Subject: FPV quadcopter for lifting customers' equipment

We supply aircraft to builders of survey and delivery equipment, who hang their own gear underneath and sell the whole as their product. We need a 10-inch FPV quadcopter, flown by live video, at 3,000 a year. It is a mid-priced product: cost matters, but not before lifting power.

It must carry 6 kg on the customer's sling below the belly. Power comes from two six-cell packs in parallel (22.2 V nominal, 25.2 V full) with XT60 plugs, each pack up to 50 mm wide and 700 g. With all that aboard, full throttle must give at least one and a half times the weight. Without packs the aircraft may weigh 1,250 g. With its propellers turning it must stay inside a 660 mm square, the size of our launch boxes. It starts from a flat stand and flies outdoors in dry weather, in air up to 40 °C.

Our customers choose their own electronics, so please keep to the usual fittings: control boards with holes on a 30.5 mm square, a 2.5 W video transmitter with M2 holes on a 20 mm square, an SMA antenna, and a 19 mm wide camera with an M2 thread in each side. The camera is set by hand, anywhere from level to 30 degrees up. Near each rotor they also want a closed, ventilated bay for a board of their own, 40 x 12 x 4.5 mm.

A damaged arm must come off with its motor, without soldering.

The maker is a parts and electronics shop that assembles by hand. It likes to keep work in house, but it stocks no carbon fibre and winds no coils.

## Design

## What 6 kg asks of each rotor

I expect about 1.46 kg of aircraft. With 1.4 kg of packs and the 6 kg load that makes 8.86 kg, or 87 N. Hovering takes 21.7 N per rotor, and one and a half times the weight takes 32.6 N.

A 254 mm disc has 0.0507 m² of area. The ideal power for 32.6 N is 32.6^1.5 / √(2 × 1.225 × 0.0507) = 528 W. If the propeller reaches 65% of ideal at about 12,000 rpm, the torque is 528 / 0.65 / 1,257 = 0.65 N m.

A 730 rpm/V winding gives 60 / (2π × 730) = 0.0131 N m per ampere:

- 60 A in bursts gives 0.78 N m, which is enough.
- 30 A lasting gives 0.39 N m. Loaded hover needs about 0.43 N m by the same sum, so motor heat is a weak spot.

I rate full throttle at 43 N per rotor. That is optimistic for 60 A and must be measured. The structure is checked against it.

## Four raised tubes, and controllers in the wash

| Choice | Taken | Rejected, and why |
|---|---|---|
| Arm | Tube 25 x 1.5 mm, 111 mm² of section | Flat bar 25 mm wide: equal bending strength needs 12 mm thickness and 2.7 times the section |
| Arm angle | Rising 5° | Level: housings reaching 27 mm below a tube axis at 26 mm would end 1 mm under the ground |
| Speed controllers | One per arm, in the downwash | One central board: three motor leads per arm to unsolder, and all the heat between the plates |
| Blades | Three, 14.3 N each | Two: 21.5 N each, about 125 MPa of root bending |

The rise costs 0.4% of the lift. The rotor centres stand 243 mm from the middle, which leaves about 90 mm between discs and a 598 mm square overall.

## Arm and root

With no carbon in stock, plates and tubes are phenolic laminate. It is less stiff, but it doesn't shield the antennas or short a chafed lead.

Thrust acts 155.5 mm beyond the root block: 43 × 155.5 = 6,690 N mm. Over the tube's section modulus of 614 mm³ that is 11 MPa. Stiffness is the real price. With a modulus of 7 GPa the motor rises 1.0 mm, and with some 0.2 kg at the tip the arm resonates near √(43,000 / 0.2) / (2π) = 74 Hz, or 4,400 rpm. Hover without the load takes 7.0 N per rotor, at about 12,000 × √(7.0 / 32.6) = 5,600 rpm, which is uncomfortably near. Before release the shaking at that speed must be worked out and measured, and the tube's section changed if it reaches the gyro or camera.

A 4 mm bottom plate and a 2 mm top plate stand 34 mm apart on four root blocks. Each block is slit on one side, and two of its four M3 frame bolts cross the slit and draw it shut on the tube. A dog-point screw enters a hole in the tube, so the motor can't twist out of level. At the tip, the mount's 24 mm plug is bonded into the tube and also held by a screw and a cross bolt.

## Motor and propeller

The shop winds no coils, so the wound stator is bought. Base, bell, flux ring and shaft are turned in house. Lift passes from the shaft through a screw and washer into the lower 685 bearing, metal on metal. An O-ring above the upper bearing only preloads the pair. A shim picked for each motor leaves it 0.8 mm of room.

At the unloaded 16,200 rpm each blade pulls 0.0039 kg × 0.058 m × 1,696² = 650 N, or about 19 MPa on 34 mm² of root. Thrust bends the root by 14.3 N × 77 mm = 1,100 N mm. Over about 13 mm³ that is some 85 MPa, before the pull straightens the blade. Damp glass-filled nylon carries roughly 100 MPa, so a sure margin at full throttle is missed and the propeller must be tested to it. The blade roots must be thicker; by how much has to be worked out for repeated loads, and it adds weight. Equal hands stand on the diagonals, as yaw control needs.

## Power, leads and the bays

The power board joins both packs and has an XT60 socket facing each tube. A supply pair and a signal lead run inside the tube, pass under a web in the mount's plug and enter the left pod. The three motor leads cross over the tube into the same pod. A scoop takes rotor wash over the controller's fins and out through vents. The right pod has the same room and stays free for the customer.

Apart from the tied pack leads, only two looms join the plates. Their loops let the top plate rise 50 mm. Sockets of unlike duty differ in series or pin count. The four arms' signal sockets are alike, so each motor must be checked after an arm is changed.

## Pieces and how they are made

At 12,000 arms a year, moulds pay for the nylon fittings. The 6,000 plates are routed, which needs no tool and lets hole patterns change.

| Pieces | Material | Process, and what it asks |
|---|---|---|
| Two plates | Phenolic laminate | Routed; rounded inner corners |
| Arm tubes | Phenolic laminate | Sawn, drilled in one jig |
| Root blocks, mounts, pods, covers, camera and tail brackets | PA6-GF30 | Moulded; draft, thin walls, cored pockets |
| Propellers | PA6-GF30 | Moulded, one tool per hand |
| Motor bases, bells | Aluminium 6061-T6 | Turned, then milled |
| Flux rings | Mild steel S235 | Turned from tube |
| Shafts | Stainless steel 420 | Turned, hardened, ground |
| Battery pads | Rubber CR | Die-cut |
| Power board, flight controller | FR4 | Etched and reflowed, six layers |

Stators, magnets, bearings, speed controllers, capacitors, camera, transmitter, receiver, antennas, plugs and straps are bought.

## Building it, and taking an arm off

Rotors are balanced with putty in the bell's spoke holes before they enter their bearings. Each arm is finished on the bench, plugged in, set on two pegs and held by one screw from below. The top plate then comes down, complete with its electronics, and the video antenna and propellers go on last.

To change an arm, take off both packs, cut the two pack-lead ties, take out sixteen bolts, lift the top plate, undo the arm's screw, lift the arm off its pegs and pull its power and signal plugs. Opening the whole deck for one arm is the price of bolts that also grip the tubes.

## Against the brief

| Target | Verdict |
|---|---|
| 3,000 a year | To be tested; the processes suit it, but the hand assembly isn't timed |
| Mid price | Not costed; parts, moulds and hand work must be priced before release |
| 1.5 times loaded weight | To be tested; 4 × 43 × cos 5° / 87 = 2.0 at the rated thrust, but only in bursts: with each plug held to 60 A it falls to about (60 / 46)^(2/3) = 1.2, a miss. Please say how long 1.5 must last: beyond a burst it takes larger plugs or more of them, and drives that bear 0.65 / 0.0131 = 50 A lasting |
| 6 kg on a sling | Missed: loaded hover overloads the drives. The bottom plate bears the sling by the sum below; both are to be tested once the drives are changed |
| 1,250 g without packs | Missed: estimated rotors 280, stators and bases 312, arms 448, the rest 417, together about 1,460 g |
| 660 mm square | Met, 598 mm |
| Packs 50 mm wide | Met, 59 mm between strap runs |
| XT60 plugs, 22.2 V | Fit and voltage met; loaded hover draws about 46 A per plug, but full bursts send 120 A through 60 A plugs, which is to be tested. The flight controller must still be set, which the model doesn't show, to hold the sum of the currents that the speed controllers report to 120 A after a burst, 60 A for each plug, and any that a customer fits instead must be set alike; the test must show how soon, and how evenly the packs share, as only the speed controllers measure current |
| 40 °C air | Missed with the load, and to be tested; controllers should rise about 40 K at 30 A, but loaded hover needs 0.43 / 0.0131 = 33 A. Stators and controllers must be rated for more than that, lasting, in 40 °C air, which adds weight; the present ones fill the motor bells and pods, so it must be checked whether stronger ones fit |
| Board, transmitter, antenna and camera fittings | Met: holes on 30.5 mm and 20 mm squares, a slot 6.9 mm wide for the SMA socket, and 19.2 mm between the camera's cheeks, with M2 screws |
| Camera 0 to 30° | Met, with a stop at each end |
| Bay 40 x 12 x 4.5 mm | Met, about 49 mm long, 13.8 mm between bosses and 5.3 mm deep |
| Arm off without soldering | Met, by one XT60 and one signal plug |

Weak spots and limits of use:

- **Sling:** there is no hook, so it loops through the bottom plate's side windows. At full throttle each side takes 58 N. On a strip 19.5 mm wide spanning 63 mm, 2 mm of laminate would bear 914 / 13 = 70 MPa, too near its limit. So the bottom plate is 4 mm thick, for 914 / 52 = 17.6 MPa against roughly 100 MPa for such laminate; with its 45 mm frame bolts that costs about 59 g. It must still be tested with the sling.
- **Ground clearance:** the aircraft stands on its bolt ends, 5 mm below the plate, and the pods clear the ground by about 9.5 mm. It needs the flat stand, and a sling strap that passes under the plate must be thinner than 5 mm.
- **Weather:** motors and pods are open, so it is for dry air only.
- **No motor fuse:** one that blew would drop the aircraft. A shorted supply lead therefore stays an open hazard; what guards leads and packs must be worked out before release.

The model that follows still has the slim blade roots and the 30 A drives. Both must be put right, and tested together with the bottom plate and the limit on plug current, before any aircraft is released to you. I see no cheap way down to 1,250 g: would you accept 1,460 g plus what these changes add?

design.py (build123d, millimetres) builds the pieces and their assembly, and ends with product, the parts list, where each made piece names the folder of its shop programs. Its other words: bodies: what moves as one, the first standing still; joins: how the copies of a body hold; joints: a tree, each at 0 in the pose drawn; holds_by: the pair that keeps a setting, or hand, or load; stops: copies that meet at the end of a range; cables: drawn only; order: each copy with the way it comes from, and how far; show: about six seconds of the product at work; in_place: wound, tied or threaded where it sits; yearly: how many are made in a year; spec: the ratings, loads, sizes and flows of such a product; drives: what moves each axis; tools: tool points with their payload; balances: it walks, flies, swims or balances. Part 1 of 3:

FILE: design.py
"""10-inch tube-arm FPV quadcopter. x to its right, y forward, z up."""
import functools
import math

from build123d import *


LOW = (Align.CENTER, Align.CENTER, Align.MIN)
HIGH = (Align.CENTER, Align.CENTER, Align.MAX)
SIDES = (1, -1)
UP, DOWN, OUTWARD, INWARD = (0, 0, 1), (0, 0, -1), (0, 1, 0), (0, -1, 0)
DRAFT = 1
M2_CLEAR, M3_CLEAR = 2.4, 3.4
PILOT, BOSS_D, FORMING_L = 2.4, 6, 10  # for 3 mm thread-forming screws in nylon

# ---- Centre plates: laminate, 2 mm on top and 4 mm at the bottom, which bears the sling
PLATE_T, FLOOR_T, PLATE_GAP = 2, 4, 34
BOTTOM_Z = 5  # the craft stands on the ends of its frame bolts
FLOOR_Z = BOTTOM_Z + FLOOR_T
TOP_Z = FLOOR_Z + PLATE_GAP
DECK_Z = TOP_Z + PLATE_T
NOSE_Y, NOSE_X, WING_X, WING_Y = 87, 22.5, 72.5, 23
EAR_R, EAR_W = 93, 38
NOSE_VALLEY, WING_VALLEY, TAIL_VALLEY = (30.5, 64), (61.5, 27), (37.5, 68.5)
CORNER_R, VALLEY_R = 2, 5
EAR_WINDOW_D = 23
STACK, STACK_Y = 30.5, 4.5  # the 30.5 x 30.5 flight stack pattern
VTX_PITCH, VTX_Y = 20, -57  # the 20 x 20 pattern
SPARE_STACK_Y = -50.5
STRAP_SLOT_L, STRAP_SLOTS = 32, [(0, 5), (31, 4), (-31, 4), (62, 4.5), (-62, 4.5)]  # x, width
NOSE_WINDOW, NOSE_WINDOW_Y = (27, 18, 5), 51
LEAD_TIE_AT, LEAD_TIE_ANGLE, LEAD_TIE_PITCH = (28, -71.5), 45, 11.6  # a tie holds each pair of pack leads under the top plate
TIE_W, TIE_T, PACK_D = 2.5, 1, 4.4  # 12 AWG silicone wire
SIDE_WINDOW, SIDE_WINDOW_X = (18, 37, 3), 44
BELLY_WINDOW, BELLY_WINDOW_Y = (30, 22, 4), 42
TIE_X, TIE_Y, SPARE_Y = 11, 79, 58
PRESS_NUT_HOLE, PRESS_NUT_D, PRESS_NUT_T, PRESS_NUT_SHANK = 4.2, 5.6, 1.5, 1.5  # broaching nut M3

# ---- Battery pads
PAD_X0, PAD_X1, PAD_L, PAD_T, PAD_CHAMFER = 3.5, 53, 62, 3, 4.5  # the packs lie clear of every screw head
PAD_SLOT_W, PAD_CUT_L, PAD_CUT_X, PAD_TONGUE_X, PAD_TONGUE_L = 6.5, 46, (28, 48), 40, 31

# ---- Arms. The arm's frame: x along the tube, y to the left, origin on the tube's axis midway between the plates
ARM_ANGLES = (45, 135, 225, 315)  # front right, front left, rear left, rear right
ARM_R, DIHEDRAL = 83, 5
ARM_Z = FLOOR_Z + PLATE_GAP / 2
TUBE_D, TUBE_WALL, TUBE_X0, TUBE_X1 = 25, 1.5, -26, 131
TUBE_SCREW_X, POD_X, MOTOR_X = 112, 120.5, 165
POD_BOLT_X, TUBE_SCREW_HOLE, TUBE_CHAMFER = 115, 3.1, 0.5

# ---- Root block
BLOCK_X0, BLOCK_X1, BLOCK_W, BLOCK_WALL, BLOCK_DRAFT = -28, 9.5, 38, 2, 0.6
BOLT_X, BOLT_Y, BOLT_HOLE, POST_D = (-23.5, 4), 15, 3.2, 7.6
BLOCK_MID = sum(BOLT_X) / 2
SEAT_D, SLIT = TUBE_D + 0.1, 1.2
WAIST_L, WAIST_DEPTH = 15, 2.5
RIB_T, RIB_PITCH, LOCK_BOSS_D, JAW_T = 1.6, 13, 7, 2
LOCK_SCREW_L, DOG_D, DOG_L, LOCK_HOLE, LOCK_BOSS_TOP = 8, 2, 1.5, 2.1, 18  # a set screw seats on the tube, its dog in a hole
SLOPE = math.radians(DIHEDRAL)
TUBE_CREST_Z = BLOCK_MID * math.tan(SLOPE) + TUBE_D / 2 / math.cos(SLOPE)
LOCK_SCREW_Z = TUBE_CREST_Z + 1.5 * math.tan(SLOPE) + LOCK_SCREW_L - DOG_L
TUBE_LOCK_X = BLOCK_MID * math.cos(SLOPE) + (TUBE_CREST_Z - TUBE_WALL / 2) * math.sin(SLOPE)
BLOCK_BOLTS = [(x, s * BOLT_Y) for x in BOLT_X for s in SIDES]
# Two pegs set each block on the bottom plate, and a screw from below keeps it there while the top plate is off
PEGS, PEG_L, PEG_PLAY = {4: (BLOCK_MID, 0), 3: (BLOCK_MID, 14)}, 1.8, 0.2  # by diameter
BLOCK_SCREW_AT, BLOCK_PILOT_DEPTH = (BLOCK_MID, -BOLT_Y), 15

# ---- Motor mount, about the motor's axis
MOUNT_D, MOUNT_T, MOUNT_WALL, MOUNT_DECK = 40, 16, 2.5, 3
LOBE_PITCH, LOBE_D, LOBE_HOLE = 32, 7.4, 3
MOUNT_EYE_D = 10
SHOULDER_X = TUBE_X1 - MOTOR_X
NECK_W, COLLAR_L = 24, 3
NECK_RIB_Y, NECK_RIB_T, NECK_RECESS = 6.5, 1.6, 1.2
BOND_LINE = 0.1
PLUG_D, PLUG_L, PLUG_WALL, PLUG_DRAFT = TUBE_D - 2 * TUBE_WALL - 2 * BOND_LINE, 24, 2, 0.5  # a closed plug, bonded in the tube with epoxy
WEB_Z, WEB_T, SCREW_RIB_Z = -2.6, 1.2, 2.3  # the leads run under a web in the plug, the pod bolt and the tube screw stay above it
COLLAR_T, CHANNEL_W, EXIT_W, EXIT_TOP = 1.5, 14.4, 10, -1.5  # way out for the supply leads
LIMITER_D, LIMITER_FLANGE_D, LIMITER_FLANGE_T = 4.4, 7, 0.5  # brass sleeves take the motor screws' clamp off the nylon

# ---- Speed controller pod and cover, about the pod's middle on the tube's axis
POD_WAIST, POD_END_W, POD_CORNER_Z, POD_PEAK_Z = 35, 24, 26, 27
POD_Y0, POD_Y1, POD_WALL = 23, 29.8, 1.5
POD_SCREW_X, POD_SCREW_Z, POD_BOSS_D, POD_PILOT, POD_PILOT_DEPTH = 9.3, 17.3, 4.6, 1.7, 5.2
POD_SCREWS = [(a * POD_SCREW_X, b * POD_SCREW_Z) for a in SIDES for b in SIDES]
VENT_W, VENT_PITCH, VENT_Z0, VENT_Z1, TOP_VENT_L, TOP_VENT_PITCH = 2, 5, -20, -8, 3.6, 5.5
SADDLE_X, SADDLE_L, SADDLE_H, SADDLE_Y, SADDLE_WALL, SADDLE_BOSS_D = POD_BOLT_X - POD_X, 9.6, 21, 8, 1.8, 8.6
BOLT_SEAT_Y, POD_BOLT_L, HEAD_ROOM_D, NUT_TRAP = 17.5, 40, 6.2, 5.55  # the through bolt's head lies in the empty pod
CAN_D, CAN_L, CAN_X, CAN_TOP, CAN_LEG_PITCH = 10, 16, 4, 10, 5  # the speed controller's capacitor stands in a cradle between pod and tube
CAN_Y, CRADLE_PLAY, CRADLE_WALL, CRADLE_Z = (TUBE_D / 2 + POD_Y0) / 2, 0.1, 1.4, (-6, 8.5)
PHASE_WINDOW_X, PHASE_WINDOW_Z, SUPPLY_WINDOW_X, SUPPLY_WINDOW_Z = -10.4, (-6, 6), 9, (-13, 6)  # from here to the wall the floor is open for the leads
NOTCH_X, NOTCH_H = 12.3, 5
COVER_EDGE_T, COVER_RIDGE_T, COVER_SEAT_Y, COVER_HEAD_D = 1.5, 2.4, 31.4, 3.8
SCOOP_Z0, SCOOP_Z1, SCOOP_Y, SCOOP_W, SCOOP_WALL = 9, 24.5, 34.6, (17, 19.4), 1.2
ESC_L, ESC_W, ESC_BOARD_T, ESC_PARTS_T, ESC_SINK_T = 48, 13.4, 1.4, 1, 2.7  # it stands upright, boxed in by screw bosses, end walls and cover
SINK_L, SINK_BASE, FINS, FIN_T, FIN_PITCH = 44, 0.7, 7, 0.7, 1.9
ESC_PAD_X, ESC_PAD_L, ESC_PAD_T = 5, 3, 0.1  # solder pads along both edges, on the cover's side
PHASE_PAD_Z, SUPPLY_PAD_Z, SIGNAL_PAD_Z, CAN_PAD_Z = (-3.5, 0, 3.5), {"red": -2, "black": 2.5}, -5.8, {"red": -8.3, "black": -10.8}

# ---- Motor 3214, 730 rpm/V, 12 slots, 14 poles
MOTOR_PITCH = 19  # four M3 holes on the 19 x 19 motor pattern
BASE_D, BASE_T, BASE_NOTCH_D, BASE_NOTCH_R = 34, 5, 10, 15
STEM_D, SPIGOT_D, STEM_BORE = 15, 13.5, 9.5
STATOR_D, STATOR_H, STATOR_Z, SLOTS, POLES = 32, 14, 11, 12, 14
COIL_END, AIR_GAP = 2.3, 0.25
BEARING_BORE, BEARING_D, BEARING_W = 5, 11, 5  # 685
BEARING_Z, BEARING_SEAT_D = (3, 21), BEARING_D - 0.015  # N7
STEM_TOP = BEARING_Z[1] + BEARING_W
BELL_D, RING_BORE, RING_Z0, RING_Z1 = 38, 34.6, 8.5, 27.3
MAGNET_W, MAGNET_T, MAGNET_TOP, GLUE = 6.2, 1, STATOR_Z + STATOR_H, 0.02
COMB_L, COMB_SLOT = 2, MAGNET_W + 0.1  # the spigot ends in a comb that spaces the magnets
BELL_SPIGOT_D, BELL_SPIGOT_Z, BELL_BORE = RING_BORE - GLUE, MAGNET_TOP - COMB_L, 32.6
BELL_UNDER_Z, SCALLOP_Z, RIM_Z, CROWN_Z, PROP_Z = 28.5, 28.3, 30.5, 32, 33.5
PROP_SEAT_D, SPOKES, WINDOW_R, WINDOW_TIP_R, WINDOW_ANGLE = 15, 6, 11.5, 3.3, 24
SPOKE_HOLE, SPOKE_HOLE_R = 2, 14.5  # they take the balancing putty
SERRATIONS, SERRATION_R, SERRATION_W, SERRATION_DEPTH = 12, 6, 1.5, 0.3  # they bite into the propeller's hub
SHAFT_D, SHAFT_PRESS_D, SHAFT_COLLAR_D, SHAFT_Z0, SHAFT_Z1, THREAD_Z = 5, 5.04, 6.8, BEARING_Z[0], 50, 39  # the press seat holds the shaft while the lock nut is turned
JOURNAL_D = BEARING_BORE - 0.008  # g6: the inner rings slide on it
# Lift goes from the shaft's screw and washer straight into the lower bearing; an O-ring on a shim above the upper one only preloads the pair
SHIM_T, O_RING_ROOM = 0.3, 0.8  # each motor's shim is picked to leave the O-ring this room
COLLAR_Z = STEM_TOP + SHIM_T + O_RING_ROOM
SHAFT_TAP_DEPTH, SHAFT_DRILL_DEPTH = 7, 9
WASHER_T = 0.5
SLEEVE_W, SLEEVE_T, SLEEVE_Z, SLEEVE_END, SLEEVE_END_Z = 9.2, 3.4, 5.2, -33, 6.5  # it lies in a notch of the base, 1.6 under the rotor

# ---- Propeller 10 x 5, three blades; z = 0 in the middle of the hub
PROP_R, BLADES, HUB_D, HUB_T, HUB_BORE, TRAILING_T = 127, 3, 17, 8, 5.03, 0.7
# radius, leading edge, trailing edge, rise across the blade, thickness: 127 mm pitch from radius 45 outward
BLADE_ROWS = [(4, 6.3, -6, 4, 3.6), (14, 7.2, -6.6, 5.8, 3.3), (27, 8.5, -8.6, 8, 2.8), (42, 9.4, -9.7, 8.8, 2.4), (60, 10, -8.7, 6.3, 2),
              (80, 10, -7.2, 4.3, 1.7), (100, 8.5, -5.5, 2.8, 1.4), (115, 6, -4.2, 1.8, 1.2), (PROP_R, 2.5, -3, 0.9, 1.1)]
CAMBER = 0.04
HUB_POCKET_R, HUB_POCKET_W, HUB_POCKET_ARC, HUB_DECK = 6.5, 1.4, 28, 2.5  # between the blades, outside the nut's flange
ROOT_POCKET_R, ROOT_POCKET_L = 6, 1  # the pocket behind each root lies along the blade's pull
PROP_ANGLES = (65, 57, 62, 50)
# Equal hands stand on the diagonals, as yaw control needs
ANTICLOCKWISE, CLOCKWISE = (0, 2), (1, 3)

# ---- Camera (19 mm micro size) and its bracket, about the tilt axis
CAMERA_Y, CAMERA_Z, CAMERA_W, CAMERA_BACK, CAMERA_FRONT = 77, 25.5, 19, -9, 4
LENS_D, LENS_FRONT, GLASS_D, TILT = 14, 12, 8, 30
CHEEK_T, CHEEK_L, CAMERA_SCREW_X, BRACKET_WEB, BRACKET_BOSS_H = 2.8, 13, 15.25, 2.5, 8
CHEEK_DRAFT, CHEEK_GAP, STOP_RIB_T, SPRING_WASHER_T = 0.5, CAMERA_W + 0.2, 2.2, 0.5  # the gap at the camera's top; only the screws close it

# ---- Tail bracket, about the rear edge of the top plate's underside
TAIL_W, TAIL_L, TAIL_T, TAIL_RISE, TAIL_LEAN, TAIL_WALL = 22.4, 25, 7, 9.5, 9, 2.5
TONGUE_L, TONGUE_T, TAIL_SCREW_X, TAIL_SCREW_Y = 10.5, 8, 6, 6
SMA_Y, SMA_D, SMA_HOLE, SMA_PITCH, SMA_FLANGE_T, SMA_H = -17.5, 6.35, 6.9, 12.2, 2.5, 10  # SMA, 1/4-36, two-hole flange
SOCKET_HOLE = 2.7
TAIL_HEAD = Plane(Pos(0, 0, TAIL_RISE) * Rot(TAIL_LEAN, 0, 0))
ANTENNA_L, ANTENNA_NUT_Z, CAP_D, CAP_L = 165, 4.5, 13.5, 18
DIPOLE_L, DIPOLE_Y, DIPOLE_D = 136, -84.5, 5

# ---- Boards
BOARD_T = 1.6
STACK_HOLES = [(a * STACK / 2, b * STACK / 2) for a in SIDES for b in SIDES]
POWER_W, POWER_Y0, POWER_Y1, POWER_SPACER, BOARD_CORNER = 66, -50, 32, 6, 3
POWER_Z = FLOOR_Z + POWER_SPACER
POWER_SCREWS = [(28.5, 0), (-28.5, 0), (0, 18), (0, -33)]
SOCKET_R, SOCKET_BASE_L, SOCKET_NOSE_L, SOCKET_LEG, SOCKET_LEG_HOLE = 36, 5.5, 7.7, 7.65, 2.7  # an XT60PW socket on each cut corner faces its tube
PACK_PAD_X, PACK_PAD_Y = (2.9, 13), -44.5  # plus, minus
# No two sockets of unlike duty are alike. Power board: link JST SH 12, 9 V GH 4, receiver GH 5, speed controllers GH 3. Flight controller: link SH 12, camera SH 3, transmitter SH 4
POWER_LINK_X, VIDEO_SUPPLY_X, SIGNAL_SOCKET_Y, RECEIVER_SOCKET_AT = -4.5, 8.4, 8.4, (-10, -33)
FC_LINK_X, FC_CAMERA_X, FC_VIDEO_X, PLUG_AXIS = -3.5, 7.9, -7, 1.5
# The cores of the flat looms from left to right, which is the same at both of their ends
LINK_CORES = ("DSHOT2", "DSHOT3", "RADIO_TX", "RADIO_RX", "GND", "VSENSE", "+5V", "+5V", "GND", "TELEMETRY", "DSHOT4", "DSHOT1")
VIDEO_SUPPLY_CORES, RECEIVER_CORES = ("+9V", "+9V", "GND", "GND"), ("+5V", "GND", "RADIO_TX", "RADIO_RX", "GND")
CAMERA_CORES, VIDEO_CORES = ("+5V", "GND", "CAMERA"), ("VIDEO_OUT", "GND", "VTX_CONTROL", "GND")
FC_W, FC_HOLE, FC_SPACER, GROMMET_LIP, GROMMET_D, GROMMET_SQUEEZE = 43, 4, 6, 2.2, 6, 0.4
FC_Z = TOP_Z - FC_SPACER - GROMMET_LIP - BOARD_T
VTX_W, VTX_L, VTX_SPACER, VTX_BOARD_T, VTX_SINK_T = 30, 36, 3, 1.6, 8
VTX_Z = TOP_Z - VTX_SPACER
RECEIVER, RECEIVER_Y = (11, 18, 3.5), -64

# ---- Straps (20 mm webbing) and XT60 plugs
STRAP_W, STRAP_T, STRAP_DOUBLE, BUCKLE_L, BUCKLE_WIRE = 20, 1.6, 3.2, 14, 2
SEAM_INSET, SEAM_W, SEAM_DEPTH = 2, 0.6, 0.3
STRAP_X = {"right": (1.2, 62), "left": (-62, -1.2)}  # where each passes through the plate
STRAP_ARCH = {"right": [(3, 65), (12, 83), (27, 96), (43, 97.5), (58, 89)], "left": [(-56, 63), (-49, 82), (-38, 92), (-20, 96.5)]}
BUCKLE_AT = {"right": (69.5, 74, 4), "left": (-3, 88.5, -14)}  # x, z, lean
XT60_W, XT60_T, XT60_L, SHEATH_L, XT60_PITCH, XT60_PIN_D = 15.8, 8.2, 16, 9, 7.2, 3.5
XT60_AT, XT60_RISE = (32.5, -92, 42), 12


def polar(radius, angle):
    return radius * math.cos(math.radians(angle)), radius * math.sin(math.radians(angle))


def on_arm(x, y, angle):
    """A point of the root block, in the plan of the plates."""
    (ax, ay), (bx, by) = polar(ARM_R + x, angle), polar(y, angle + 90)
    return ax + bx, ay + by


FRAME_BOLTS = [on_arm(x, y, angle) for angle in ARM_ANGLES for x, y in BLOCK_BOLTS]
BLOCK_SCREWS = [on_arm(*BLOCK_SCREW_AT, angle) for angle in ARM_ANGLES]
PEG_HOLES = {d + PEG_PLAY: [on_arm(*at, angle) for angle in ARM_ANGLES] for d, at in PEGS.items()}
STACK_SCREWS = [(x, y + STACK_Y) for x, y in STACK_HOLES]
VTX_SCREWS = [(a * VTX_PITCH / 2, VTX_Y + b * VTX_PITCH / 2) for a in SIDES for b in SIDES]
CAMERA_SCREWS = [(s * CAMERA_SCREW_X, CAMERA_Y) for s in SIDES]
TAIL_SCREWS = [(s * TAIL_SCREW_X, TAIL_SCREW_Y - NOSE_Y) for s in SIDES]
MOTOR_SCREWS = [(a * MOTOR_PITCH / 2, b * MOTOR_PITCH / 2) for a in SIDES for b in SIDES]
LEAD_TIE_HOLES = [(s * (LEAD_TIE_AT[0] + dx), LEAD_TIE_AT[1] + dy) for s in SIDES for dx, dy in (polar(end * LEAD_TIE_PITCH / 2, LEAD_TIE_ANGLE) for end in SIDES)]
TOP_HOLES = {BOLT_HOLE: FRAME_BOLTS + STACK_SCREWS + CAMERA_SCREWS + TAIL_SCREWS + LEAD_TIE_HOLES + [(x, y + SPARE_STACK_Y) for x, y in STACK_HOLES], M2_CLEAR: VTX_SCREWS}
BOTTOM_HOLES = {PRESS_NUT_HOLE: FRAME_BOLTS + PEG_HOLES[PRESS_NUT_HOLE],
                BOLT_HOLE: POWER_SCREWS + BLOCK_SCREWS + PEG_HOLES[BOLT_HOLE] + [(a * TIE_X, b * TIE_Y) for a in SIDES for b in SIDES] + [(s * STACK / 2, SPARE_Y) for s in SIDES]}


def turned(points):
    """The half section of a round piece, from (radius, z) corners."""
    with BuildSketch(Plane.XZ) as section:
        Polygon(*points, align=None)
    return section.sketch


def drafted(sketch, pull, height, angle):
    """The sketch drawn out along pull, its walls leaning in by angle (out, if negative)."""
    solids = []
    for face in sketch.faces():
        prism = Solid.extrude(face, Vector(pull) * height)
        walls = [wall for wall in prism.faces() if abs(wall.normal_at().dot(Vector(pull))) < 0.01]
        solids.append(prism.draft(walls, Plane(face.center(), z_dir=pull), angle))
    return solids


def across(y):
    """A sketch plane at y with the sketch's axes along x and z; its normal points to -y."""
    return Plane.XZ.offset(-y)


# ================================================================ centre body
def plate_outline(rear_valley):
    ear = [on_arm(EAR_R - ARM_R, s * EAR_W / 2, ARM_ANGLES[0]) for s in SIDES]
    corner = lambda valley: [((NOSE_X, NOSE_Y), CORNER_R), (valley, VALLEY_R), (ear[0], CORNER_R), (ear[1], CORNER_R), (WING_VALLEY, VALLEY_R - 2), ((WING_X, WING_Y), CORNER_R)]
    right = corner(NOSE_VALLEY) + [((x, -y), r) for (x, y), r in corner(rear_valley)[::-1]]
    corners = (right + [((-x, y), r) for (x, y), r in right[::-1]])[::-1]
    with BuildSketch() as outline:
        Polygon(*[at for at, _ in corners], align=None)
        for at, radius in corners:
            fillet(outline.vertices().sort_by_distance(at)[0], radius)
    return outline.sketch


def make_top_plate():
    with BuildPart() as plate:
        with BuildSketch():
            add(plate_outline(TAIL_VALLEY))
            with PolarLocations(ARM_R + BLOCK_MID, len(ARM_ANGLES), ARM_ANGLES[0]):
                Circle(EAR_WINDOW_D / 2, mode=Mode.SUBTRACT)
            with Locations((0, NOSE_WINDOW_Y)):
                RectangleRounded(*NOSE_WINDOW, mode=Mode.SUBTRACT)
            for x, width in STRAP_SLOTS:
                with Locations((x, 0)):
                    SlotOverall(STRAP_SLOT_L + width, width, rotation=90, mode=Mode.SUBTRACT)
            for d, places in TOP_HOLES.items():
                with Locations(*places):
                    Circle(d / 2, mode=Mode.SUBTRACT)
        extrude(amount=PLATE_T)
    return plate.part


def make_bottom_plate():
    with BuildPart() as plate:
        with BuildSketch():
            add(plate_outline(NOSE_VALLEY))
            with GridLocations(2 * SIDE_WINDOW_X, 0, 2, 1):
                RectangleRounded(*SIDE_WINDOW, mode=Mode.SUBTRACT)
            with Locations((0, BELLY_WINDOW_Y)):
                RectangleRounded(*BELLY_WINDOW, mode=Mode.SUBTRACT)
            for d, places in BOTTOM_HOLES.items():
                with Locations(*places):
                    Circle(d / 2, mode=Mode.SUBTRACT)
        extrude(amount=FLOOR_T)
    return plate.part


def pad_outlines():
    """Corners of the pad's rim and of its C-shaped window."""
    both = lambda half: half + [(x, -y) for x, y in half[::-1]]
    rim = both([(PAD_X1, PAD_L / 2 - PAD_CHAMFER), (PAD_X1 - PAD_CHAMFER, PAD_L / 2), (PAD_X0, PAD_L / 2)])
    window = both([(PAD_TONGUE_X, PAD_TONGUE_L / 2), (PAD_CUT_X[1], PAD_TONGUE_L / 2), (PAD_CUT_X[1], PAD_CUT_L / 2), (PAD_CUT_X[0], PAD_CUT_L / 2)])
    return rim, window


PAD_R = 1.5


def make_battery_pad():
    rim, window = pad_outlines()
    with BuildPart() as pad:
        with BuildSketch() as shape:
            Polygon(*rim, align=None)
            Polygon(*window, align=None, mode=Mode.SUBTRACT)
            fillet(shape.vertices(), PAD_R)
            with Locations((STACK / 2, 0)):
                SlotOverall(PAD_CUT_L + 1, PAD_SLOT_W, rotation=90, mode=Mode.SUBTRACT)
        extrude(amount=PAD_T)
    return pad.part


# ================================================================ arm
TUBE_PLANE = Plane(Rot(0, -DIHEDRAL, 0))  # the arm's frame, seen from the root block


def block_outline(inset=0):
    with BuildSketch() as outline:
        with Locations(((BLOCK_X0 + BLOCK_X1) / 2, 0)):
            Rectangle(BLOCK_X1 - BLOCK_X0 - 2 * inset, BLOCK_W - 2 * inset)
        with Locations((BLOCK_MID, BLOCK_W / 2 - inset)):
            Trapezoid(WAIST_L + 2 * WAIST_DEPTH, WAIST_DEPTH, 45, rotation=180, align=(Align.CENTER, Align.MIN), mode=Mode.SUBTRACT)
        if not inset:
            fillet(outline.vertices(), 1.5)
    return outline.sketch


def block_slit(reach=BLOCK_W / 2 + 1, past=5):
    """The slit in the left wall, opening outward by its draft."""
    open_by = SLIT / 2 + (reach - BOLT_Y) * math.tan(math.radians(BLOCK_DRAFT))
    root = SLIT / 2 - (BOLT_Y - TUBE_D / 2 + 2) * math.tan(math.radians(BLOCK_DRAFT))
    with BuildPart() as slit:
        with BuildSketch(TUBE_PLANE.location * Plane.YZ.offset(BLOCK_X0 - past).location):
            Polygon((TUBE_D / 2 - 2, -root), (reach, -open_by), (reach, open_by), (TUBE_D / 2 - 2, root), align=None)
        extrude(amount=BLOCK_X1 - BLOCK_X0 + 2 * past)
    return slit.part


def make_root_block(drilled=True):
    with BuildPart() as keep:  # the sleeve round the tube, its webs and the jaws beside the slit
        with Locations(TUBE_PLANE):
            Cylinder(SEAT_D / 2 + BLOCK_WALL, 3 * BLOCK_W, rotation=(0, 90, 0))
            Box(3 * BLOCK_W, 2 * BLOCK_W, BLOCK_WALL)
            Box(3 * BLOCK_W, BLOCK_W, SLIT + 2 * JAW_T, align=(Align.CENTER, Align.MIN, Align.CENTER))
    with BuildSketch() as cells:
        add(block_outline(BLOCK_WALL))
        with Locations(*BLOCK_BOLTS):
            Rectangle(POST_D, POST_D, mode=Mode.SUBTRACT)
        with Locations((BLOCK_MID, 0)):
            Rectangle(2 * BLOCK_W, RIB_T, mode=Mode.SUBTRACT)
            Circle(LOCK_BOSS_D / 2, mode=Mode.SUBTRACT)
            with GridLocations(RIB_PITCH, 0, 2, 1):
                Rectangle(RIB_T, 2 * BLOCK_W, mode=Mode.SUBTRACT)
    with BuildPart() as pockets:
        for s in SIDES:
            add(drafted(Pos(0, 0, s * PLATE_GAP / 2) * cells.sketch, (0, 0, -s), PLATE_GAP / 2 + 2, BLOCK_DRAFT))
        add(keep.part, mode=Mode.SUBTRACT)
    with BuildPart() as block:
        for pull in (UP, DOWN):
            add(drafted(block_outline(), pull, PLATE_GAP / 2, BLOCK_DRAFT))
        add(pockets.part, mode=Mode.SUBTRACT)
        add(block_slit(), mode=Mode.SUBTRACT)
        foot = -PLATE_GAP / 2
        with Locations((*BLOCK_SCREW_AT, foot)):
            Cone(BOSS_D / 2 - 0.15, BOSS_D / 2, -foot - 1, align=LOW)
            Cone(PILOT / 2 + 0.05, PILOT / 2 - 0.1, BLOCK_PILOT_DEPTH, align=LOW, mode=Mode.SUBTRACT)
        with Locations((*PEGS[3], foot)):
            Cone(2, 2.15, -foot - JAW_T - 1, align=LOW)
        for d, at in PEGS.items():
            with Locations((*at, foot)):
                add(revolve(turned([(0, 0), (d / 2, 0), (d / 2, 0.5 - PEG_L), (d / 2 - 0.5, -PEG_L), (0, -PEG_L)]), Axis.Z, mode=Mode.PRIVATE))
        with Locations((BLOCK_MID, 0, LOCK_BOSS_TOP)):
            Cone(LOCK_BOSS_D / 2 - 0.1, LOCK_BOSS_D / 2 - 0.2, LOCK_BOSS_TOP - PLATE_GAP / 2, align=HIGH)
        with Locations(*BLOCK_BOLTS):
            for turn in (0, 180):
                Cone(BOLT_HOLE / 2, BOLT_HOLE / 2 + 0.17, PLATE_GAP / 2, rotation=(turn, 0, 0), align=LOW, mode=Mode.SUBTRACT)
        if drilled:
            with Locations(TUBE_PLANE):
                Cylinder(SEAT_D / 2, 3 * BLOCK_W, rotation=(0, 90, 0), mode=Mode.SUBTRACT)
            with Locations((BLOCK_MID, 0)):
                Cylinder(1.5, PLATE_GAP, align=LOW, mode=Mode.SUBTRACT)
    return block.part


def make_arm_tube():
    with BuildPart() as tube:
        with BuildSketch(Plane.YZ.offset(TUBE_X0)):
            Circle(TUBE_D / 2)
            Circle(TUBE_D / 2 - TUBE_WALL, mode=Mode.SUBTRACT)
        extrude(amount=TUBE_X1 - TUBE_X0)
        chamfer(tube.edges().group_by(Axis.X)[0].sort_by(SortBy.RADIUS)[-1], TUBE_CHAMFER)
        for x, d in ((TUBE_LOCK_X, LOCK_HOLE), (TUBE_SCREW_X, TUBE_SCREW_HOLE)):
            with Locations((x, 0, 0)):
                Cylinder(d / 2, TUBE_D, align=LOW, mode=Mode.SUBTRACT)
        with Locations((POD_BOLT_X, 0, 0)):
            Cylinder(M3_CLEAR / 2, 2 * TUBE_D, rotation=(90, 0, 0), mode=Mode.SUBTRACT)
    return tube.part


def plug_rooms():
    """The blind room above the plug's web, and the wire way under it."""
    with BuildSketch(Plane.YZ.offset(SHOULDER_X - PLUG_L)) as rooms:
        with Locations(Rot(0, 0, 90)):
            Circle(PLUG_D / 2 - PLUG_WALL)
        with Locations((0, WEB_Z)):
            Rectangle(PLUG_D, WEB_T, mode=Mode.SUBTRACT)
        with Locations((0, SCREW_RIB_Z)):
            Rectangle(BOSS_D, PLUG_D, align=(Align.CENTER, Align.MIN), mode=Mode.SUBTRACT)
        fillet(rooms.vertices(), 0.6)
    wire_way, upper = rooms.sketch.faces().sort_by(Axis.Z)
    return drafted(upper, (1, 0, 0), PLUG_L - 1, PLUG_DRAFT) + drafted(wire_way, (1, 0, 0), PLUG_L + COLLAR_T + 1, PLUG_DRAFT)


def make_motor_mount(drilled=True):
    half, lobe, plug_end, behind_collar = MOUNT_T / 2, LOBE_PITCH / 2, SHOULDER_X - PLUG_L, SHOULDER_X + COLLAR_T
    with BuildSketch() as plan:
        Circle(MOUNT_D / 2)
        with GridLocations(LOBE_PITCH, LOBE_PITCH, 2, 2):
            Circle(LOBE_D / 2)
        Polygon((SHOULDER_X + 1, NECK_W / 2), (SHOULDER_X + 1, -NECK_W / 2), (-lobe, -lobe - 1), (0, 0), (-lobe, lobe + 1), align=None)
        fillet(plan.vertices().filter_by(lambda v: v.X > -lobe + 1 and abs(Vector(v).length - MOUNT_D / 2) < 0.01 and abs(v.Y) > 1), 4)
    with BuildSketch() as neck_cell:
        neck = SHOULDER_X + COLLAR_L + 1
        Polygon((neck, NECK_W / 2 - MOUNT_WALL), (neck, MOUNT_WALL - NECK_W / 2), (3 - lobe, 3 - lobe), (3 - lobe, lobe - 3), align=None)
        Circle(MOUNT_D / 2, mode=Mode.SUBTRACT)
        fillet(neck_cell.vertices(), 1)
    with BuildSketch() as cells:  # cored from below between four ribs
        Circle(MOUNT_D / 2 - MOUNT_WALL)
        Circle(MOUNT_EYE_D / 2 + 2, mode=Mode.SUBTRACT)
        with PolarLocations(0, 2, angular_range=180):
            Rectangle(MOUNT_D - MOUNT_WALL, 2, mode=Mode.SUBTRACT)
        add(neck_cell.sketch)
    with BuildSketch(Plane.XY.offset(half)) as recesses:
        for s in SIDES:
            corners = [(neck + 2, NECK_RIB_Y + NECK_RIB_T), (-MOUNT_D / 2, NECK_RIB_Y + NECK_RIB_T), (-MOUNT_D / 2, lobe - 2.5), (neck + 2, NECK_W / 2 - 1)]
            Polygon(*[(x, s * y) for x, y in corners[::s]], align=None)
        fillet(recesses.vertices(), 0.8)
    with BuildPart() as mount:
        add(Solid.revolve(Face(Wire.make_polygon([(plug_end, 0), (plug_end, PLUG_D / 2 - 0.8), (plug_end + 1.5, PLUG_D / 2), (SHOULDER_X, PLUG_D / 2), (SHOULDER_X, TUBE_D / 2),
                                                  (behind_collar, TUBE_D / 2), (SHOULDER_X + COLLAR_L + 5, half - 1), (SHOULDER_X + COLLAR_L + 5, 0)])), 360, Axis.X))
        for pull in (UP, DOWN):
            add(drafted(plan.sketch, pull, half, DRAFT))
        add(drafted(recesses.sketch, DOWN, NECK_RECESS, DRAFT), mode=Mode.SUBTRACT)
        for s in SIDES:  # a rib on each side of the motor's leads
            with BuildSketch(across(s * NECK_RIB_Y)):
                Polygon((behind_collar, half - 1), (-MOUNT_D / 2, half - 1), (-MOUNT_D / 2, half + 0.5), (behind_collar, half + 2), align=None)
            extrude(amount=NECK_RIB_T / 2, both=True)
        add(drafted(Pos(0, 0, -TUBE_D / 2) * cells.sketch, UP, TUBE_D / 2 + half - MOUNT_DECK, DRAFT), mode=Mode.SUBTRACT)
        add(plug_rooms(), mode=Mode.SUBTRACT)
        with BuildSketch(Plane.XY.offset(-TUBE_D / 2)), Locations((behind_collar + 3, 0)):
            Rectangle(6, CHANNEL_W)
        extrude(amount=TUBE_D / 2 + half - MOUNT_DECK, taper=DRAFT, mode=Mode.SUBTRACT)
        with BuildSketch(Plane.XY.offset(-TUBE_D / 2)), Locations((behind_collar + EXIT_W / 2, NECK_W / 2)):
            Rectangle(EXIT_W, NECK_W / 2)
        extrude(amount=TUBE_D / 2 + EXIT_TOP, taper=3, mode=Mode.SUBTRACT)
        for d, places in ((MOUNT_EYE_D, [(0, 0)]), (LOBE_HOLE, [(a * lobe, b * lobe) for a in SIDES for b in SIDES])):
            with Locations(*places):
                for turn in (0, 180):
                    Cone(d / 2, d / 2 + half * math.tan(math.radians(DRAFT)), half, rotation=(turn, 0, 0), align=LOW, mode=Mode.SUBTRACT)
        with Locations(*MOTOR_SCREWS):
            Cylinder(LIMITER_D / 2, MOUNT_T, align=LOW, mode=Mode.SUBTRACT)
        screw_x = TUBE_SCREW_X - MOTOR_X
        with Locations((screw_x, 0)):
            Cylinder(PILOT / 2, TUBE_D, align=LOW, mode=Mode.SUBTRACT)
        with BuildSketch(Plane.XY.offset(PLUG_D / 2)):  # the screw's rib is cored from above
            with Locations(((screw_x + BOSS_D / 2 + SHOULDER_X - 1) / 2, 0)):
                SlotOverall(SHOULDER_X - 1 - screw_x - BOSS_D / 2, PILOT)
        extrude(amount=SCREW_RIB_Z + PLUG_WALL - PLUG_D / 2, taper=DRAFT, mode=Mode.SUBTRACT)
        if drilled:
            with Locations((POD_BOLT_X - MOTOR_X, 0)):
                Cylinder(M3_CLEAR / 2, 2 * TUBE_D, rotation=(90, 0, 0), mode=Mode.SUBTRACT)
    return mount.part


def pod_outline(y, inset=0):
    half = [(POD_END_W / 2, -POD_CORNER_Z), (POD_WAIST / 2, 0), (POD_END_W / 2, POD_CORNER_Z), (1, POD_PEAK_Z), (-1, POD_PEAK_Z)]
    with BuildSketch(across(y)) as outline:
        Polygon(*half, *[(-x, -z) for x, z in half], align=None)
        if inset:
            offset(amount=-inset, kind=Kind.INTERSECTION)
        fillet(outline.vertices().filter_by(lambda v: abs(v.Y) > 1 and abs(v.X) > 2), 2 - inset)
    return outline.sketch


def pod_vents(y, top):
    with BuildSketch(across(y)) as vents:
        with Locations((0, (VENT_Z0 + top) / 2)), GridLocations(VENT_PITCH, 0, 3, 1):
            SlotOverall(top - VENT_Z0, VENT_W, rotation=90)
    return vents.sketch


def pod_top_vents(length):
    with BuildPart() as vents:
        with BuildSketch(Plane.XY.offset(POD_CORNER_Z - POD_WALL - 1)):
            with Locations((0, POD_Y0 + POD_WALL + 0.3 + TOP_VENT_L / 2)), GridLocations(TOP_VENT_PITCH, 0, 3, 1):
                RectangleRounded(VENT_W, TOP_VENT_L, 0.5)
        extrude(amount=length)
    return vents.part


def saddle_room(length):
    """The pockets in the saddle above and below its boss, widening toward their mouths at the inboard end."""
    with BuildSketch(Plane.YZ.offset(SADDLE_X + SADDLE_L / 2 - 2 * SADDLE_WALL + 1)) as section:
        with Locations((POD_Y0 - 0.2, 0)):
            Rectangle(POD_Y0, SADDLE_H - 2 * SADDLE_WALL - 0.6, align=(Align.MAX, Align.CENTER))
        Circle(TUBE_D / 2 + SADDLE_WALL + 0.2, mode=Mode.SUBTRACT)
        Rectangle(3 * POD_Y1, SADDLE_BOSS_D, mode=Mode.SUBTRACT)
    return drafted(section.sketch, (-1, 0, 0), length, -BLOCK_DRAFT)


def can_room():
    """The cradle's trough, open toward the tube and at both ends."""
    r = CAN_D / 2 + CRADLE_PLAY
    flare = r + CAN_Y * math.tan(math.radians(DRAFT))
    with BuildPart() as room:
        with BuildSketch():
            with BuildLine():
                ThreePointArc((CAN_X - r, CAN_Y), (CAN_X, CAN_Y + r), (CAN_X + r, CAN_Y))
                Polyline((CAN_X + r, CAN_Y), (CAN_X + flare, 0), (CAN_X - flare, 0), (CAN_X - r, CAN_Y))
            make_face()
        extrude(amount=SADDLE_H, both=True)
    return room.part


@functools.cache
def pod_body():
    """What both pods share, as the left one."""
    floor = POD_Y0 + POD_WALL
    with BuildPart() as pod:
        add(drafted(pod_outline(POD_Y1), INWARD, POD_Y1 - POD_Y0, DRAFT))
        add(drafted(pod_outline(POD_Y1, POD_WALL), INWARD, POD_Y1 - floor, DRAFT), mode=Mode.SUBTRACT)
        with BuildSketch(across(POD_Y0), mode=Mode.PRIVATE) as saddle:  # with the cradle at its outboard end
            with Locations((SADDLE_X, 0)):
                RectangleRounded(SADDLE_L, SADDLE_H, 1)
            with Locations((CAN_X, sum(CRADLE_Z) / 2)):
                Rectangle(CAN_D + 2 * (CRADLE_PLAY + CRADLE_WALL), CRADLE_Z[1] - CRADLE_Z[0])
        add(drafted(saddle.sketch, INWARD, POD_Y0 - SADDLE_Y, BLOCK_DRAFT))
        Cylinder(TUBE_D / 2, POD_WAIST, rotation=(0, 90, 0), mode=Mode.SUBTRACT)
        add([can_room(), *saddle_room(SADDLE_L)], mode=Mode.SUBTRACT)
        with BuildSketch(across(POD_Y1), mode=Mode.PRIVATE) as bosses:  # each tied to the wall by a rib
            for x, z in POD_SCREWS:
                with Locations((x, z)):
                    Circle(POD_BOSS_D / 2)
                with Locations((x + math.copysign(1.9, x), z)):
                    Rectangle(3.8, POD_WALL)
        add(drafted(bosses.sketch, INWARD, POD_Y1 - floor + 0.2, -DRAFT))
        with BuildSketch(across(POD_Y1)):
            with Locations(*POD_SCREWS):
                Circle(POD_PILOT / 2)
        extrude(amount=POD_PILOT_DEPTH, mode=Mode.SUBTRACT)
        extrude(pod_vents(floor, -SADDLE_H / 2 - 1), amount=POD_WALL, mode=Mode.SUBTRACT)
        add(pod_top_vents(2 * POD_WALL + 2), mode=Mode.SUBTRACT)
        with BuildSketch(across(floor)):  # motor leads come in at the inboard waist, supply leads at the outboard one
            for x, (low, high) in ((PHASE_WINDOW_X, PHASE_WINDOW_Z), (SUPPLY_WINDOW_X, SUPPLY_WINDOW_Z)):
                with Locations((x + math.copysign(POD_WAIST / 4, x), (low + high) / 2)):
                    RectangleRounded(POD_WAIST / 2, high - low, 1.5)
            add(across(floor).to_local_coords(pod_outline(floor, POD_WALL + 0.15)), mode=Mode.INTERSECT)
        extrude(amount=POD_WALL, mode=Mode.SUBTRACT)
        with BuildSketch(across(POD_Y1)):
            with Locations((-POD_WAIST / 2, 0)):
                Rectangle(2 * (POD_WAIST / 2 - NOTCH_X), NOTCH_H)
        extrude(amount=POD_Y1 - POD_Y0 + 0.5, taper=3, mode=Mode.SUBTRACT)
        with BuildSketch(across(floor)), Locations((SADDLE_X, 0)):
            Circle(M3_CLEAR / 2 + 0.1)
        extrude(amount=floor - SADDLE_Y, taper=BLOCK_DRAFT, mode=Mode.SUBTRACT)
    return pod.part


def make_left_pod():
    with BuildPart() as pod:
        add(pod_body())
        with BuildSketch(across(BOLT_SEAT_Y), mode=Mode.PRIVATE) as trap, Locations((SADDLE_X, 0)):
            RegularPolygon(NUT_TRAP / 2, 6, major_radius=False, rotation=30)
        add(drafted(trap.sketch, OUTWARD, POD_Y0 + POD_WALL - BOLT_SEAT_Y, -BLOCK_DRAFT), mode=Mode.SUBTRACT)
    return pod.part


def make_right_pod():
    with BuildPart() as pod:
        add(pod_body())
        with BuildSketch(across(POD_Y0 + POD_WALL)), Locations((SADDLE_X, 0)):
            Circle(HEAD_ROOM_D / 2)
        extrude(amount=POD_Y0 + POD_WALL - BOLT_SEAT_Y, taper=DRAFT, mode=Mode.SUBTRACT)
        mirror(about=Plane.XZ, mode=Mode.REPLACE)
    return pod.part


def scoop_throat(past=1):
    """The air way under the scoop: it opens upward, and into the pod."""
    z0, mouth = SCOOP_Z0 + 3, SCOOP_Z1 - 0.3
    roof = lambda z: POD_Y1 + COVER_RIDGE_T - 0.5 - SCOOP_WALL + (z - SCOOP_Z0) * (SCOOP_Y - POD_Y1 - COVER_RIDGE_T + 0.5) / (SCOOP_Z1 - SCOOP_Z0)
    ring = lambda z, w, lean: Face(Wire.make_polygon([(-w - 0.1, POD_Y1 - 0.5, z + lean), (w + 0.1, POD_Y1 - 0.5, z + lean), (w, roof(z), z), (-w, roof(z), z)]))
    with BuildPart() as throat:
        loft([ring(z0, 4.6, -0.2), ring(mouth + past - 0.4, SCOOP_W[1] / 2 - 2, 0.4)], ruled=True)
    return throat.part


def make_pod_cover():
    ridge = POD_Y1 + COVER_RIDGE_T
    with BuildPart() as cover:
        add(drafted(pod_outline(POD_Y1), OUTWARD, COVER_RIDGE_T + 1, DRAFT))
        with BuildSketch():  # a shallow roof, creased down the middle
            Polygon((-POD_WAIST, POD_Y1 - 1), (POD_WAIST, POD_Y1 - 1), (POD_WAIST / 2, POD_Y1 + COVER_EDGE_T), (0, ridge), (-POD_WAIST / 2, POD_Y1 + COVER_EDGE_T), align=None)
        extrude(amount=2 * POD_PEAK_Z, both=True, mode=Mode.INTERSECT)
        rings = [Face(Wire.make_polygon([(-w / 2 - 0.2, POD_Y1 + 0.5, z), (w / 2 + 0.2, POD_Y1 + 0.5, z), (w / 2, y - 0.4, z), (0, y, z), (-w / 2, y - 0.4, z)]))
                 for w, y, z in ((SCOOP_W[0], ridge - 0.1, SCOOP_Z0), (SCOOP_W[1], SCOOP_Y + 0.3, SCOOP_Z1))]
        loft(rings, ruled=True)
        add(scoop_throat(), mode=Mode.SUBTRACT)
        extrude(pod_vents(ridge, VENT_Z1), amount=COVER_RIDGE_T, mode=Mode.SUBTRACT)
        for x, z in POD_SCREWS:
            with Locations(Pos(x, COVER_SEAT_Y, z) * Rot(-90, 0, 0)):
                Cone(COVER_HEAD_D / 2 + 0.1, COVER_HEAD_D / 2 + 0.2, 5, align=LOW, mode=Mode.SUBTRACT)
                CounterSinkHole(1.1, COVER_HEAD_D / 2, COVER_RIDGE_T, 90)
    return cover.part


# ================================================================ motor
def base_profile():
    """Outside from the top down, then the bore from the bottom up."""
    seat, land = BEARING_SEAT_D / 2, STEM_BORE / 2
    outside = [(SPIGOT_D / 2 - 0.3, STEM_TOP), (SPIGOT_D / 2, STEM_TOP - 0.3), (SPIGOT_D / 2, STATOR_Z), (STEM_D / 2, STATOR_Z), (STEM_D / 2, BASE_T),
               (BASE_D / 2 - 0.8, BASE_T), (BASE_D / 2, BASE_T - 0.8), (BASE_D / 2, 0.3), (BASE_D / 2 - 0.3, 0)]
    bore = [(seat + 0.3, 0), (seat, 0.3), (seat, BEARING_Z[0] + BEARING_W), (land, BEARING_Z[0] + BEARING_W), (land, BEARING_Z[1]), (seat, BEARING_Z[1]),
            (seat, STEM_TOP - 0.3), (seat + 0.3, STEM_TOP)]
    return outside, bore


def make_motor_base():
    outside, bore = base_profile()
    with BuildPart() as base:
        revolve(turned(outside + bore), Axis.Z)
        with BuildSketch():  # four notches lighten it, and one leads the wires out
            with PolarLocations(BASE_NOTCH_R + BASE_NOTCH_D / 2, 4):
                SlotCenterToCenter(BASE_NOTCH_D, BASE_NOTCH_D)
        extrude(amount=BASE_T, mode=Mode.SUBTRACT)
        with Locations(*MOTOR_SCREWS):
            Cylinder(1.5, BASE_T, align=LOW, mode=Mode.SUBTRACT)
    return base.part


def bell_profile():
    """The top from the bore outward, then the spigot and the underside."""
    bore, seat, rim = SHAFT_D / 2, PROP_SEAT_D / 2, BELL_D / 2
    top = [(bore, PROP_Z), (seat, PROP_Z), (seat + 1, CROWN_Z), (rim - 0.5, RIM_Z), (rim, RIM_Z - 0.5)]
    spigot = [(rim, RING_Z1), (BELL_SPIGOT_D / 2, RING_Z1), (BELL_SPIGOT_D / 2, BELL_SPIGOT_Z + 0.3), (BELL_SPIGOT_D / 2 - 0.3, BELL_SPIGOT_Z)]
    under = [(BELL_BORE / 2, BELL_SPIGOT_Z), (BELL_BORE / 2, BELL_UNDER_Z), (bore + 0.3, BELL_UNDER_Z), (bore, BELL_UNDER_Z + 0.3)]
    return top, spigot, under

def bell_window():
    """Corners of one round-tipped notch between two spokes: mouth, tangent, tip, tangent, mouth."""
    tx, ty = polar(WINDOW_TIP_R, 90 + WINDOW_ANGLE)
    dx, dy = polar(11, WINDOW_ANGLE)
    side = [(WINDOW_R + tx + dx, ty + dy), (WINDOW_R + tx, ty)]
    return side + [(WINDOW_R - WINDOW_TIP_R, 0)] + [(x, -y) for x, y in side[::-1]]


def make_motor_bell():
    corners = bell_window()
    with BuildSketch() as window:
        with BuildLine():
            ThreePointArc(*corners[1:4])
            Polyline(corners[3], corners[4], corners[0], corners[1])
        make_face()
    with BuildPart() as bell:
        revolve(turned(sum(bell_profile(), [])), Axis.Z)
        with BuildSketch(Plane.XY.offset(SCALLOP_Z)):
            with PolarLocations(0, SPOKES):
                add(window.sketch)
        extrude(amount=PROP_Z - SCALLOP_Z, mode=Mode.SUBTRACT)
        with BuildSketch(Plane.XY.offset(PROP_Z)):
            with PolarLocations(SERRATION_R + PROP_SEAT_D / 4, SERRATIONS):
                SlotCenterToCenter(PROP_SEAT_D / 2, SERRATION_W)
        extrude(amount=-SERRATION_DEPTH, mode=Mode.SUBTRACT)
        with BuildSketch(Plane.XY.offset(BELL_SPIGOT_Z)):
            with PolarLocations(BELL_BORE / 2, POLES):
                Rectangle(BELL_D - BELL_BORE, COMB_SLOT)
        extrude(amount=COMB_L, mode=Mode.SUBTRACT)
        with Locations((0, 0, BELL_UNDER_Z)), PolarLocations(SPOKE_HOLE_R, SPOKES, 180 / SPOKES):
            Cylinder(SPOKE_HOLE / 2, PROP_Z - BELL_UNDER_Z, align=LOW, mode=Mode.SUBTRACT)
    return bell.part


def make_flux_ring():
    with BuildPart() as ring:
        with Locations((0, 0, RING_Z0)):
            Cylinder(BELL_D / 2, RING_Z1 - RING_Z0, align=LOW)
            Cylinder(RING_BORE / 2, RING_Z1 - RING_Z0, align=LOW, mode=Mode.SUBTRACT)
    return ring.part


def make_motor_shaft():
    r, journal, collar, press = SHAFT_D / 2, JOURNAL_D / 2, SHAFT_COLLAR_D / 2, SHAFT_PRESS_D / 2
    with BuildPart() as shaft:
        revolve(turned([(0, SHAFT_Z0 + SHAFT_DRILL_DEPTH), (1.25, SHAFT_Z0 + SHAFT_DRILL_DEPTH), (1.25, SHAFT_Z0 + SHAFT_TAP_DEPTH), (1.5, SHAFT_Z0 + SHAFT_TAP_DEPTH), (1.5, SHAFT_Z0),
                        (journal - 0.3, SHAFT_Z0), (journal, SHAFT_Z0 + 0.3), (journal, COLLAR_Z), (collar, COLLAR_Z), (collar, BELL_UNDER_Z), (press, BELL_UNDER_Z), (press, PROP_Z - 0.5),
                        (r, PROP_Z), (r, SHAFT_Z1 - 0.5), (r - 0.5, SHAFT_Z1), (0, SHAFT_Z1)]), Axis.Z)
    return shaft.part


YOKE_D, TOOTH_W, SHOE_T, SLOT_GAP = 17.5, 2.6, 1, 1.8


def make_stator_core():
    with BuildPart() as core:  # a bonded stack of 0.2 mm laminations
        with BuildSketch(Plane.XY.offset(STATOR_Z)):
            Circle(STATOR_D / 2)
            Circle(STATOR_D / 2 - SHOE_T, mode=Mode.SUBTRACT)
            with PolarLocations(STATOR_D / 2, SLOTS, 180 / SLOTS):
                Rectangle(4 * SHOE_T, SLOT_GAP, mode=Mode.SUBTRACT)
            with PolarLocations(STATOR_D / 4, SLOTS):
                Rectangle(STATOR_D / 2 - SHOE_T, TOOTH_W)
            Circle(YOKE_D / 2)
            Circle(SPIGOT_D / 2 + GLUE, mode=Mode.SUBTRACT)
        extrude(amount=STATOR_H)
    return core.part


def make_stator_winding():
    inner, outer, mid = YOKE_D / 2 + 0.3, STATOR_D / 2 - SHOE_T - 0.5, STATOR_Z + STATOR_H / 2
    with BuildPart() as coil:
        for r, build in ((inner, COIL_END - 0.8), (outer, COIL_END)):
            width = 2 * r * math.tan(math.pi / SLOTS) - 0.4
            with BuildSketch(Plane.YZ.offset(r)), Locations((0, mid)):
                RectangleRounded(width, STATOR_H + 2 * build, width / 2 - 0.5)
        loft()
        with Locations((0, 0, mid)):
            Box(STATOR_D, TOOTH_W, STATOR_H, mode=Mode.SUBTRACT)
    with BuildPart() as winding:
        with PolarLocations(0, SLOTS):
            add(coil.part)
        low = STATOR_Z - COIL_END
        revolve(turned([(11, low - 0.5), (13.5, low - 0.5), (13.5, low + 1.2), (11, low + 1.2)]), Axis.Z)  # the links from coil to coil
    return winding.part


def make_lead_sleeve():
    """Heat-shrink sleeve over the three phase leads."""
    with BuildPart() as sleeve:
        under_links = STATOR_Z - COIL_END - 0.5 - SLEEVE_T / 2
        for x, z in ((-12.3, under_links), (-14, under_links), (-17, SLEEVE_Z), (-21, SLEEVE_Z), (SLEEVE_END, SLEEVE_END_Z)):
            with BuildSketch(Plane.YZ.offset(x)), Locations((0, z)):
                RectangleRounded(SLEEVE_W, SLEEVE_T, 1.2)
        loft(ruled=True)
    return sleeve.part


def make_magnet():
    inner = STATOR_D / 2 + AIR_GAP
    with BuildPart() as magnet:
        with BuildSketch(Plane.XY.offset(STATOR_Z)):
            Circle(inner + MAGNET_T)
            Circle(inner, mode=Mode.SUBTRACT)
            Rectangle(BELL_D, MAGNET_W, align=(Align.MIN, Align.CENTER), mode=Mode.INTERSECT)
        extrude(amount=STATOR_H)
    return magnet.part


# ================================================================ propeller
def blade_line(row, s):
    """The blade's camber line, from the leading edge (s = 0) to the trailing edge (s = 1)."""
    radius, lead, trail, rise, _ = row
    return Vector(radius, lead + (trail - lead) * s, rise * (0.5 - s) + CAMBER * (lead - trail) * 4 * s * (1 - s) * min(1, radius / 27))


def blade_section(row):
    stations = (1, 0.8, 0.55, 0.3, 0.12, 0.03)
    half = lambda s: Vector(0, 0, 1.3 * (row[4] - 0.3 * TRAILING_T) * math.sqrt(s) * (1 - s) + TRAILING_T / 2 * s)
    points = [blade_line(row, s) + half(s) for s in stations] + [blade_line(row, 0)] + [blade_line(row, s) - half(s) for s in stations[::-1]]
    trailing_edge = Edge.make_three_point_arc(points[-1], blade_line(row, 1) - Vector(0, 0.35 * TRAILING_T, 0), points[0])
    return Face(Wire([Edge.make_spline(points, parameters=list(range(len(points)))), trailing_edge]))


@functools.cache
def propeller(bored):
    with BuildPart() as blade:
        loft([blade_section(row) for row in BLADE_ROWS])
    with BuildSketch() as pocket:
        with Locations((HUB_POCKET_R, 0)):
            SlotCenterToCenter(math.radians(HUB_POCKET_ARC) * HUB_POCKET_R, HUB_POCKET_W, rotation=90)
    with BuildPart() as prop:
        Cylinder(HUB_D / 2, HUB_T)
        with PolarLocations(0, BLADES):
            add(blade.part)
        with BuildSketch(Plane.XY.offset(-HUB_T / 2)):
            with PolarLocations(0, BLADES, 180 / BLADES):
                add(pocket.sketch)
            with PolarLocations(ROOT_POCKET_R, BLADES):
                SlotCenterToCenter(ROOT_POCKET_L, HUB_POCKET_W)
        extrude(amount=HUB_T - HUB_DECK, taper=DRAFT, mode=Mode.SUBTRACT)
        if bored:
            Hole(HUB_BORE / 2)
    return prop.part


def make_propeller_ccw(bored=True):
    return propeller(bored)


def make_propeller_cw(bored=True):
    with BuildPart() as prop:
        add(propeller(bored))
        mirror(about=Plane.XZ, mode=Mode.REPLACE)
    return prop.part


# ================================================================ camera and antennas
def make_camera_bracket(drilled=True):
    top, half = TOP_Z - CAMERA_Z, CAMERA_W / 2
    knee = -half * math.tan(math.radians(TILT / 2))
    lens = [tuple(Vector(y, LENS_D / 2).rotate(Axis.Z, TILT))[:2] for y in (LENS_FRONT - 4, LENS_FRONT - 0.5)]
    lean = math.tan(math.radians(CHEEK_DRAFT))
    inside, outside = CHEEK_GAP / 2 - (top - half) * lean, half + CHEEK_T + top * lean
    with BuildPart() as bracket:
        with BuildSketch(Plane.XY.offset(top), mode=Mode.PRIVATE) as roots:
            with GridLocations(inside + outside, 0, 2, 1):
                Rectangle(outside - inside, CHEEK_L)
            Rectangle(STOP_RIB_T, CHEEK_L)
        left, rib, right = sorted(drafted(roots.sketch, DOWN, top + CHEEK_L / 2, CHEEK_DRAFT), key=lambda solid: solid.center().X)
        with BuildSketch(Plane.YZ, mode=Mode.PRIVATE) as cheek:
            Circle(CHEEK_L / 2)
            Rectangle(CHEEK_L, top, align=(Align.CENTER, Align.MIN))
        with BuildSketch(Plane.YZ, mode=Mode.PRIVATE) as stop:  # the camera's back meets this rib when level, its lens at full tilt
            Polygon((-CHEEK_L / 2, top), (-CHEEK_L / 2, half), (knee, half), (knee + 0.1, half + 2.5), *lens, (CHEEK_L / 2, lens[1][1]), (CHEEK_L / 2, top), align=None)
        for blade, side in ((left, cheek), (rib, stop), (right, cheek)):
            add(blade & extrude(side.sketch, CAMERA_W, both=True, mode=Mode.PRIVATE))
        with BuildSketch(Plane.XY.offset(top), mode=Mode.PRIVATE) as web:
            RectangleRounded(2 * CAMERA_SCREW_X + 7, CHEEK_L + 1, 3)
        add(drafted(web.sketch, DOWN, BRACKET_WEB, DRAFT))
        with Locations((0, 0, top)), GridLocations(2 * CAMERA_SCREW_X, 0, 2, 1):
            Cone(BOSS_D / 2 - 0.1, BOSS_D / 2 + 0.1, BRACKET_BOSS_H, align=HIGH)
            Cylinder(PILOT / 2, BRACKET_BOSS_H, align=HIGH, mode=Mode.SUBTRACT)
        if drilled:
            Cylinder(M2_CLEAR / 2, 2 * CAMERA_W, rotation=(0, 90, 0), mode=Mode.SUBTRACT)
    return bracket.part


CAMERA_THREAD = 3


def make_camera():
    with BuildPart() as camera:
        with BuildSketch(across(CAMERA_FRONT)):
            RectangleRounded(CAMERA_W, CAMERA_W, 2)
        extrude(amount=CAMERA_FRONT - CAMERA_BACK)
        with Locations(Rot(-90, 0, 0)):
            add(revolve(turned([(0, CAMERA_FRONT), (LENS_D / 2 + 0.8, CAMERA_FRONT), (LENS_D / 2 + 0.8, CAMERA_FRONT + 1.5), (6, CAMERA_FRONT + 1.5), (6, LENS_FRONT - 4), (LENS_D / 2, LENS_FRONT - 4),
                                (LENS_D / 2, LENS_FRONT - 0.5), (LENS_D / 2 - 0.5, LENS_FRONT), (GLASS_D / 2 + 0.6, LENS_FRONT), (GLASS_D / 2, LENS_FRONT - 0.8), (GLASS_D / 2, LENS_FRONT - 2),
                                (0, LENS_FRONT - 2)]), Axis.Z, mode=Mode.PRIVATE))
        for s in SIDES:
            with Locations(Pos(s * CAMERA_W / 2, 0, 0) * Rot(0, s * 90, 0)):
                Hole(1, CAMERA_THREAD + 1)
    return camera.part


def make_camera_lens():
    with BuildPart() as lens:
        with BuildSketch():
            with BuildLine():
                Polyline((GLASS_D / 2, LENS_FRONT - 1.2), (GLASS_D / 2, LENS_FRONT - 2), (0, LENS_FRONT - 2), (0, LENS_FRONT - 0.2))
                TangentArc((0, LENS_FRONT - 0.2), (GLASS_D / 2, LENS_FRONT - 1.2), tangent=(1, 0))
            make_face()
        revolve(axis=Axis.Y)
    return lens.part


def tail_sole():
    """The bracket's lower edge in side view, from the tongue's tip to the head's end."""
    under_head = lambda y: (y, TAIL_RISE - TAIL_T + y * math.tan(math.radians(TAIL_LEAN)))
    return [(TONGUE_L + 1, -TONGUE_T), (-3, -TONGUE_T), under_head(-14), under_head(-TAIL_L - 1)]
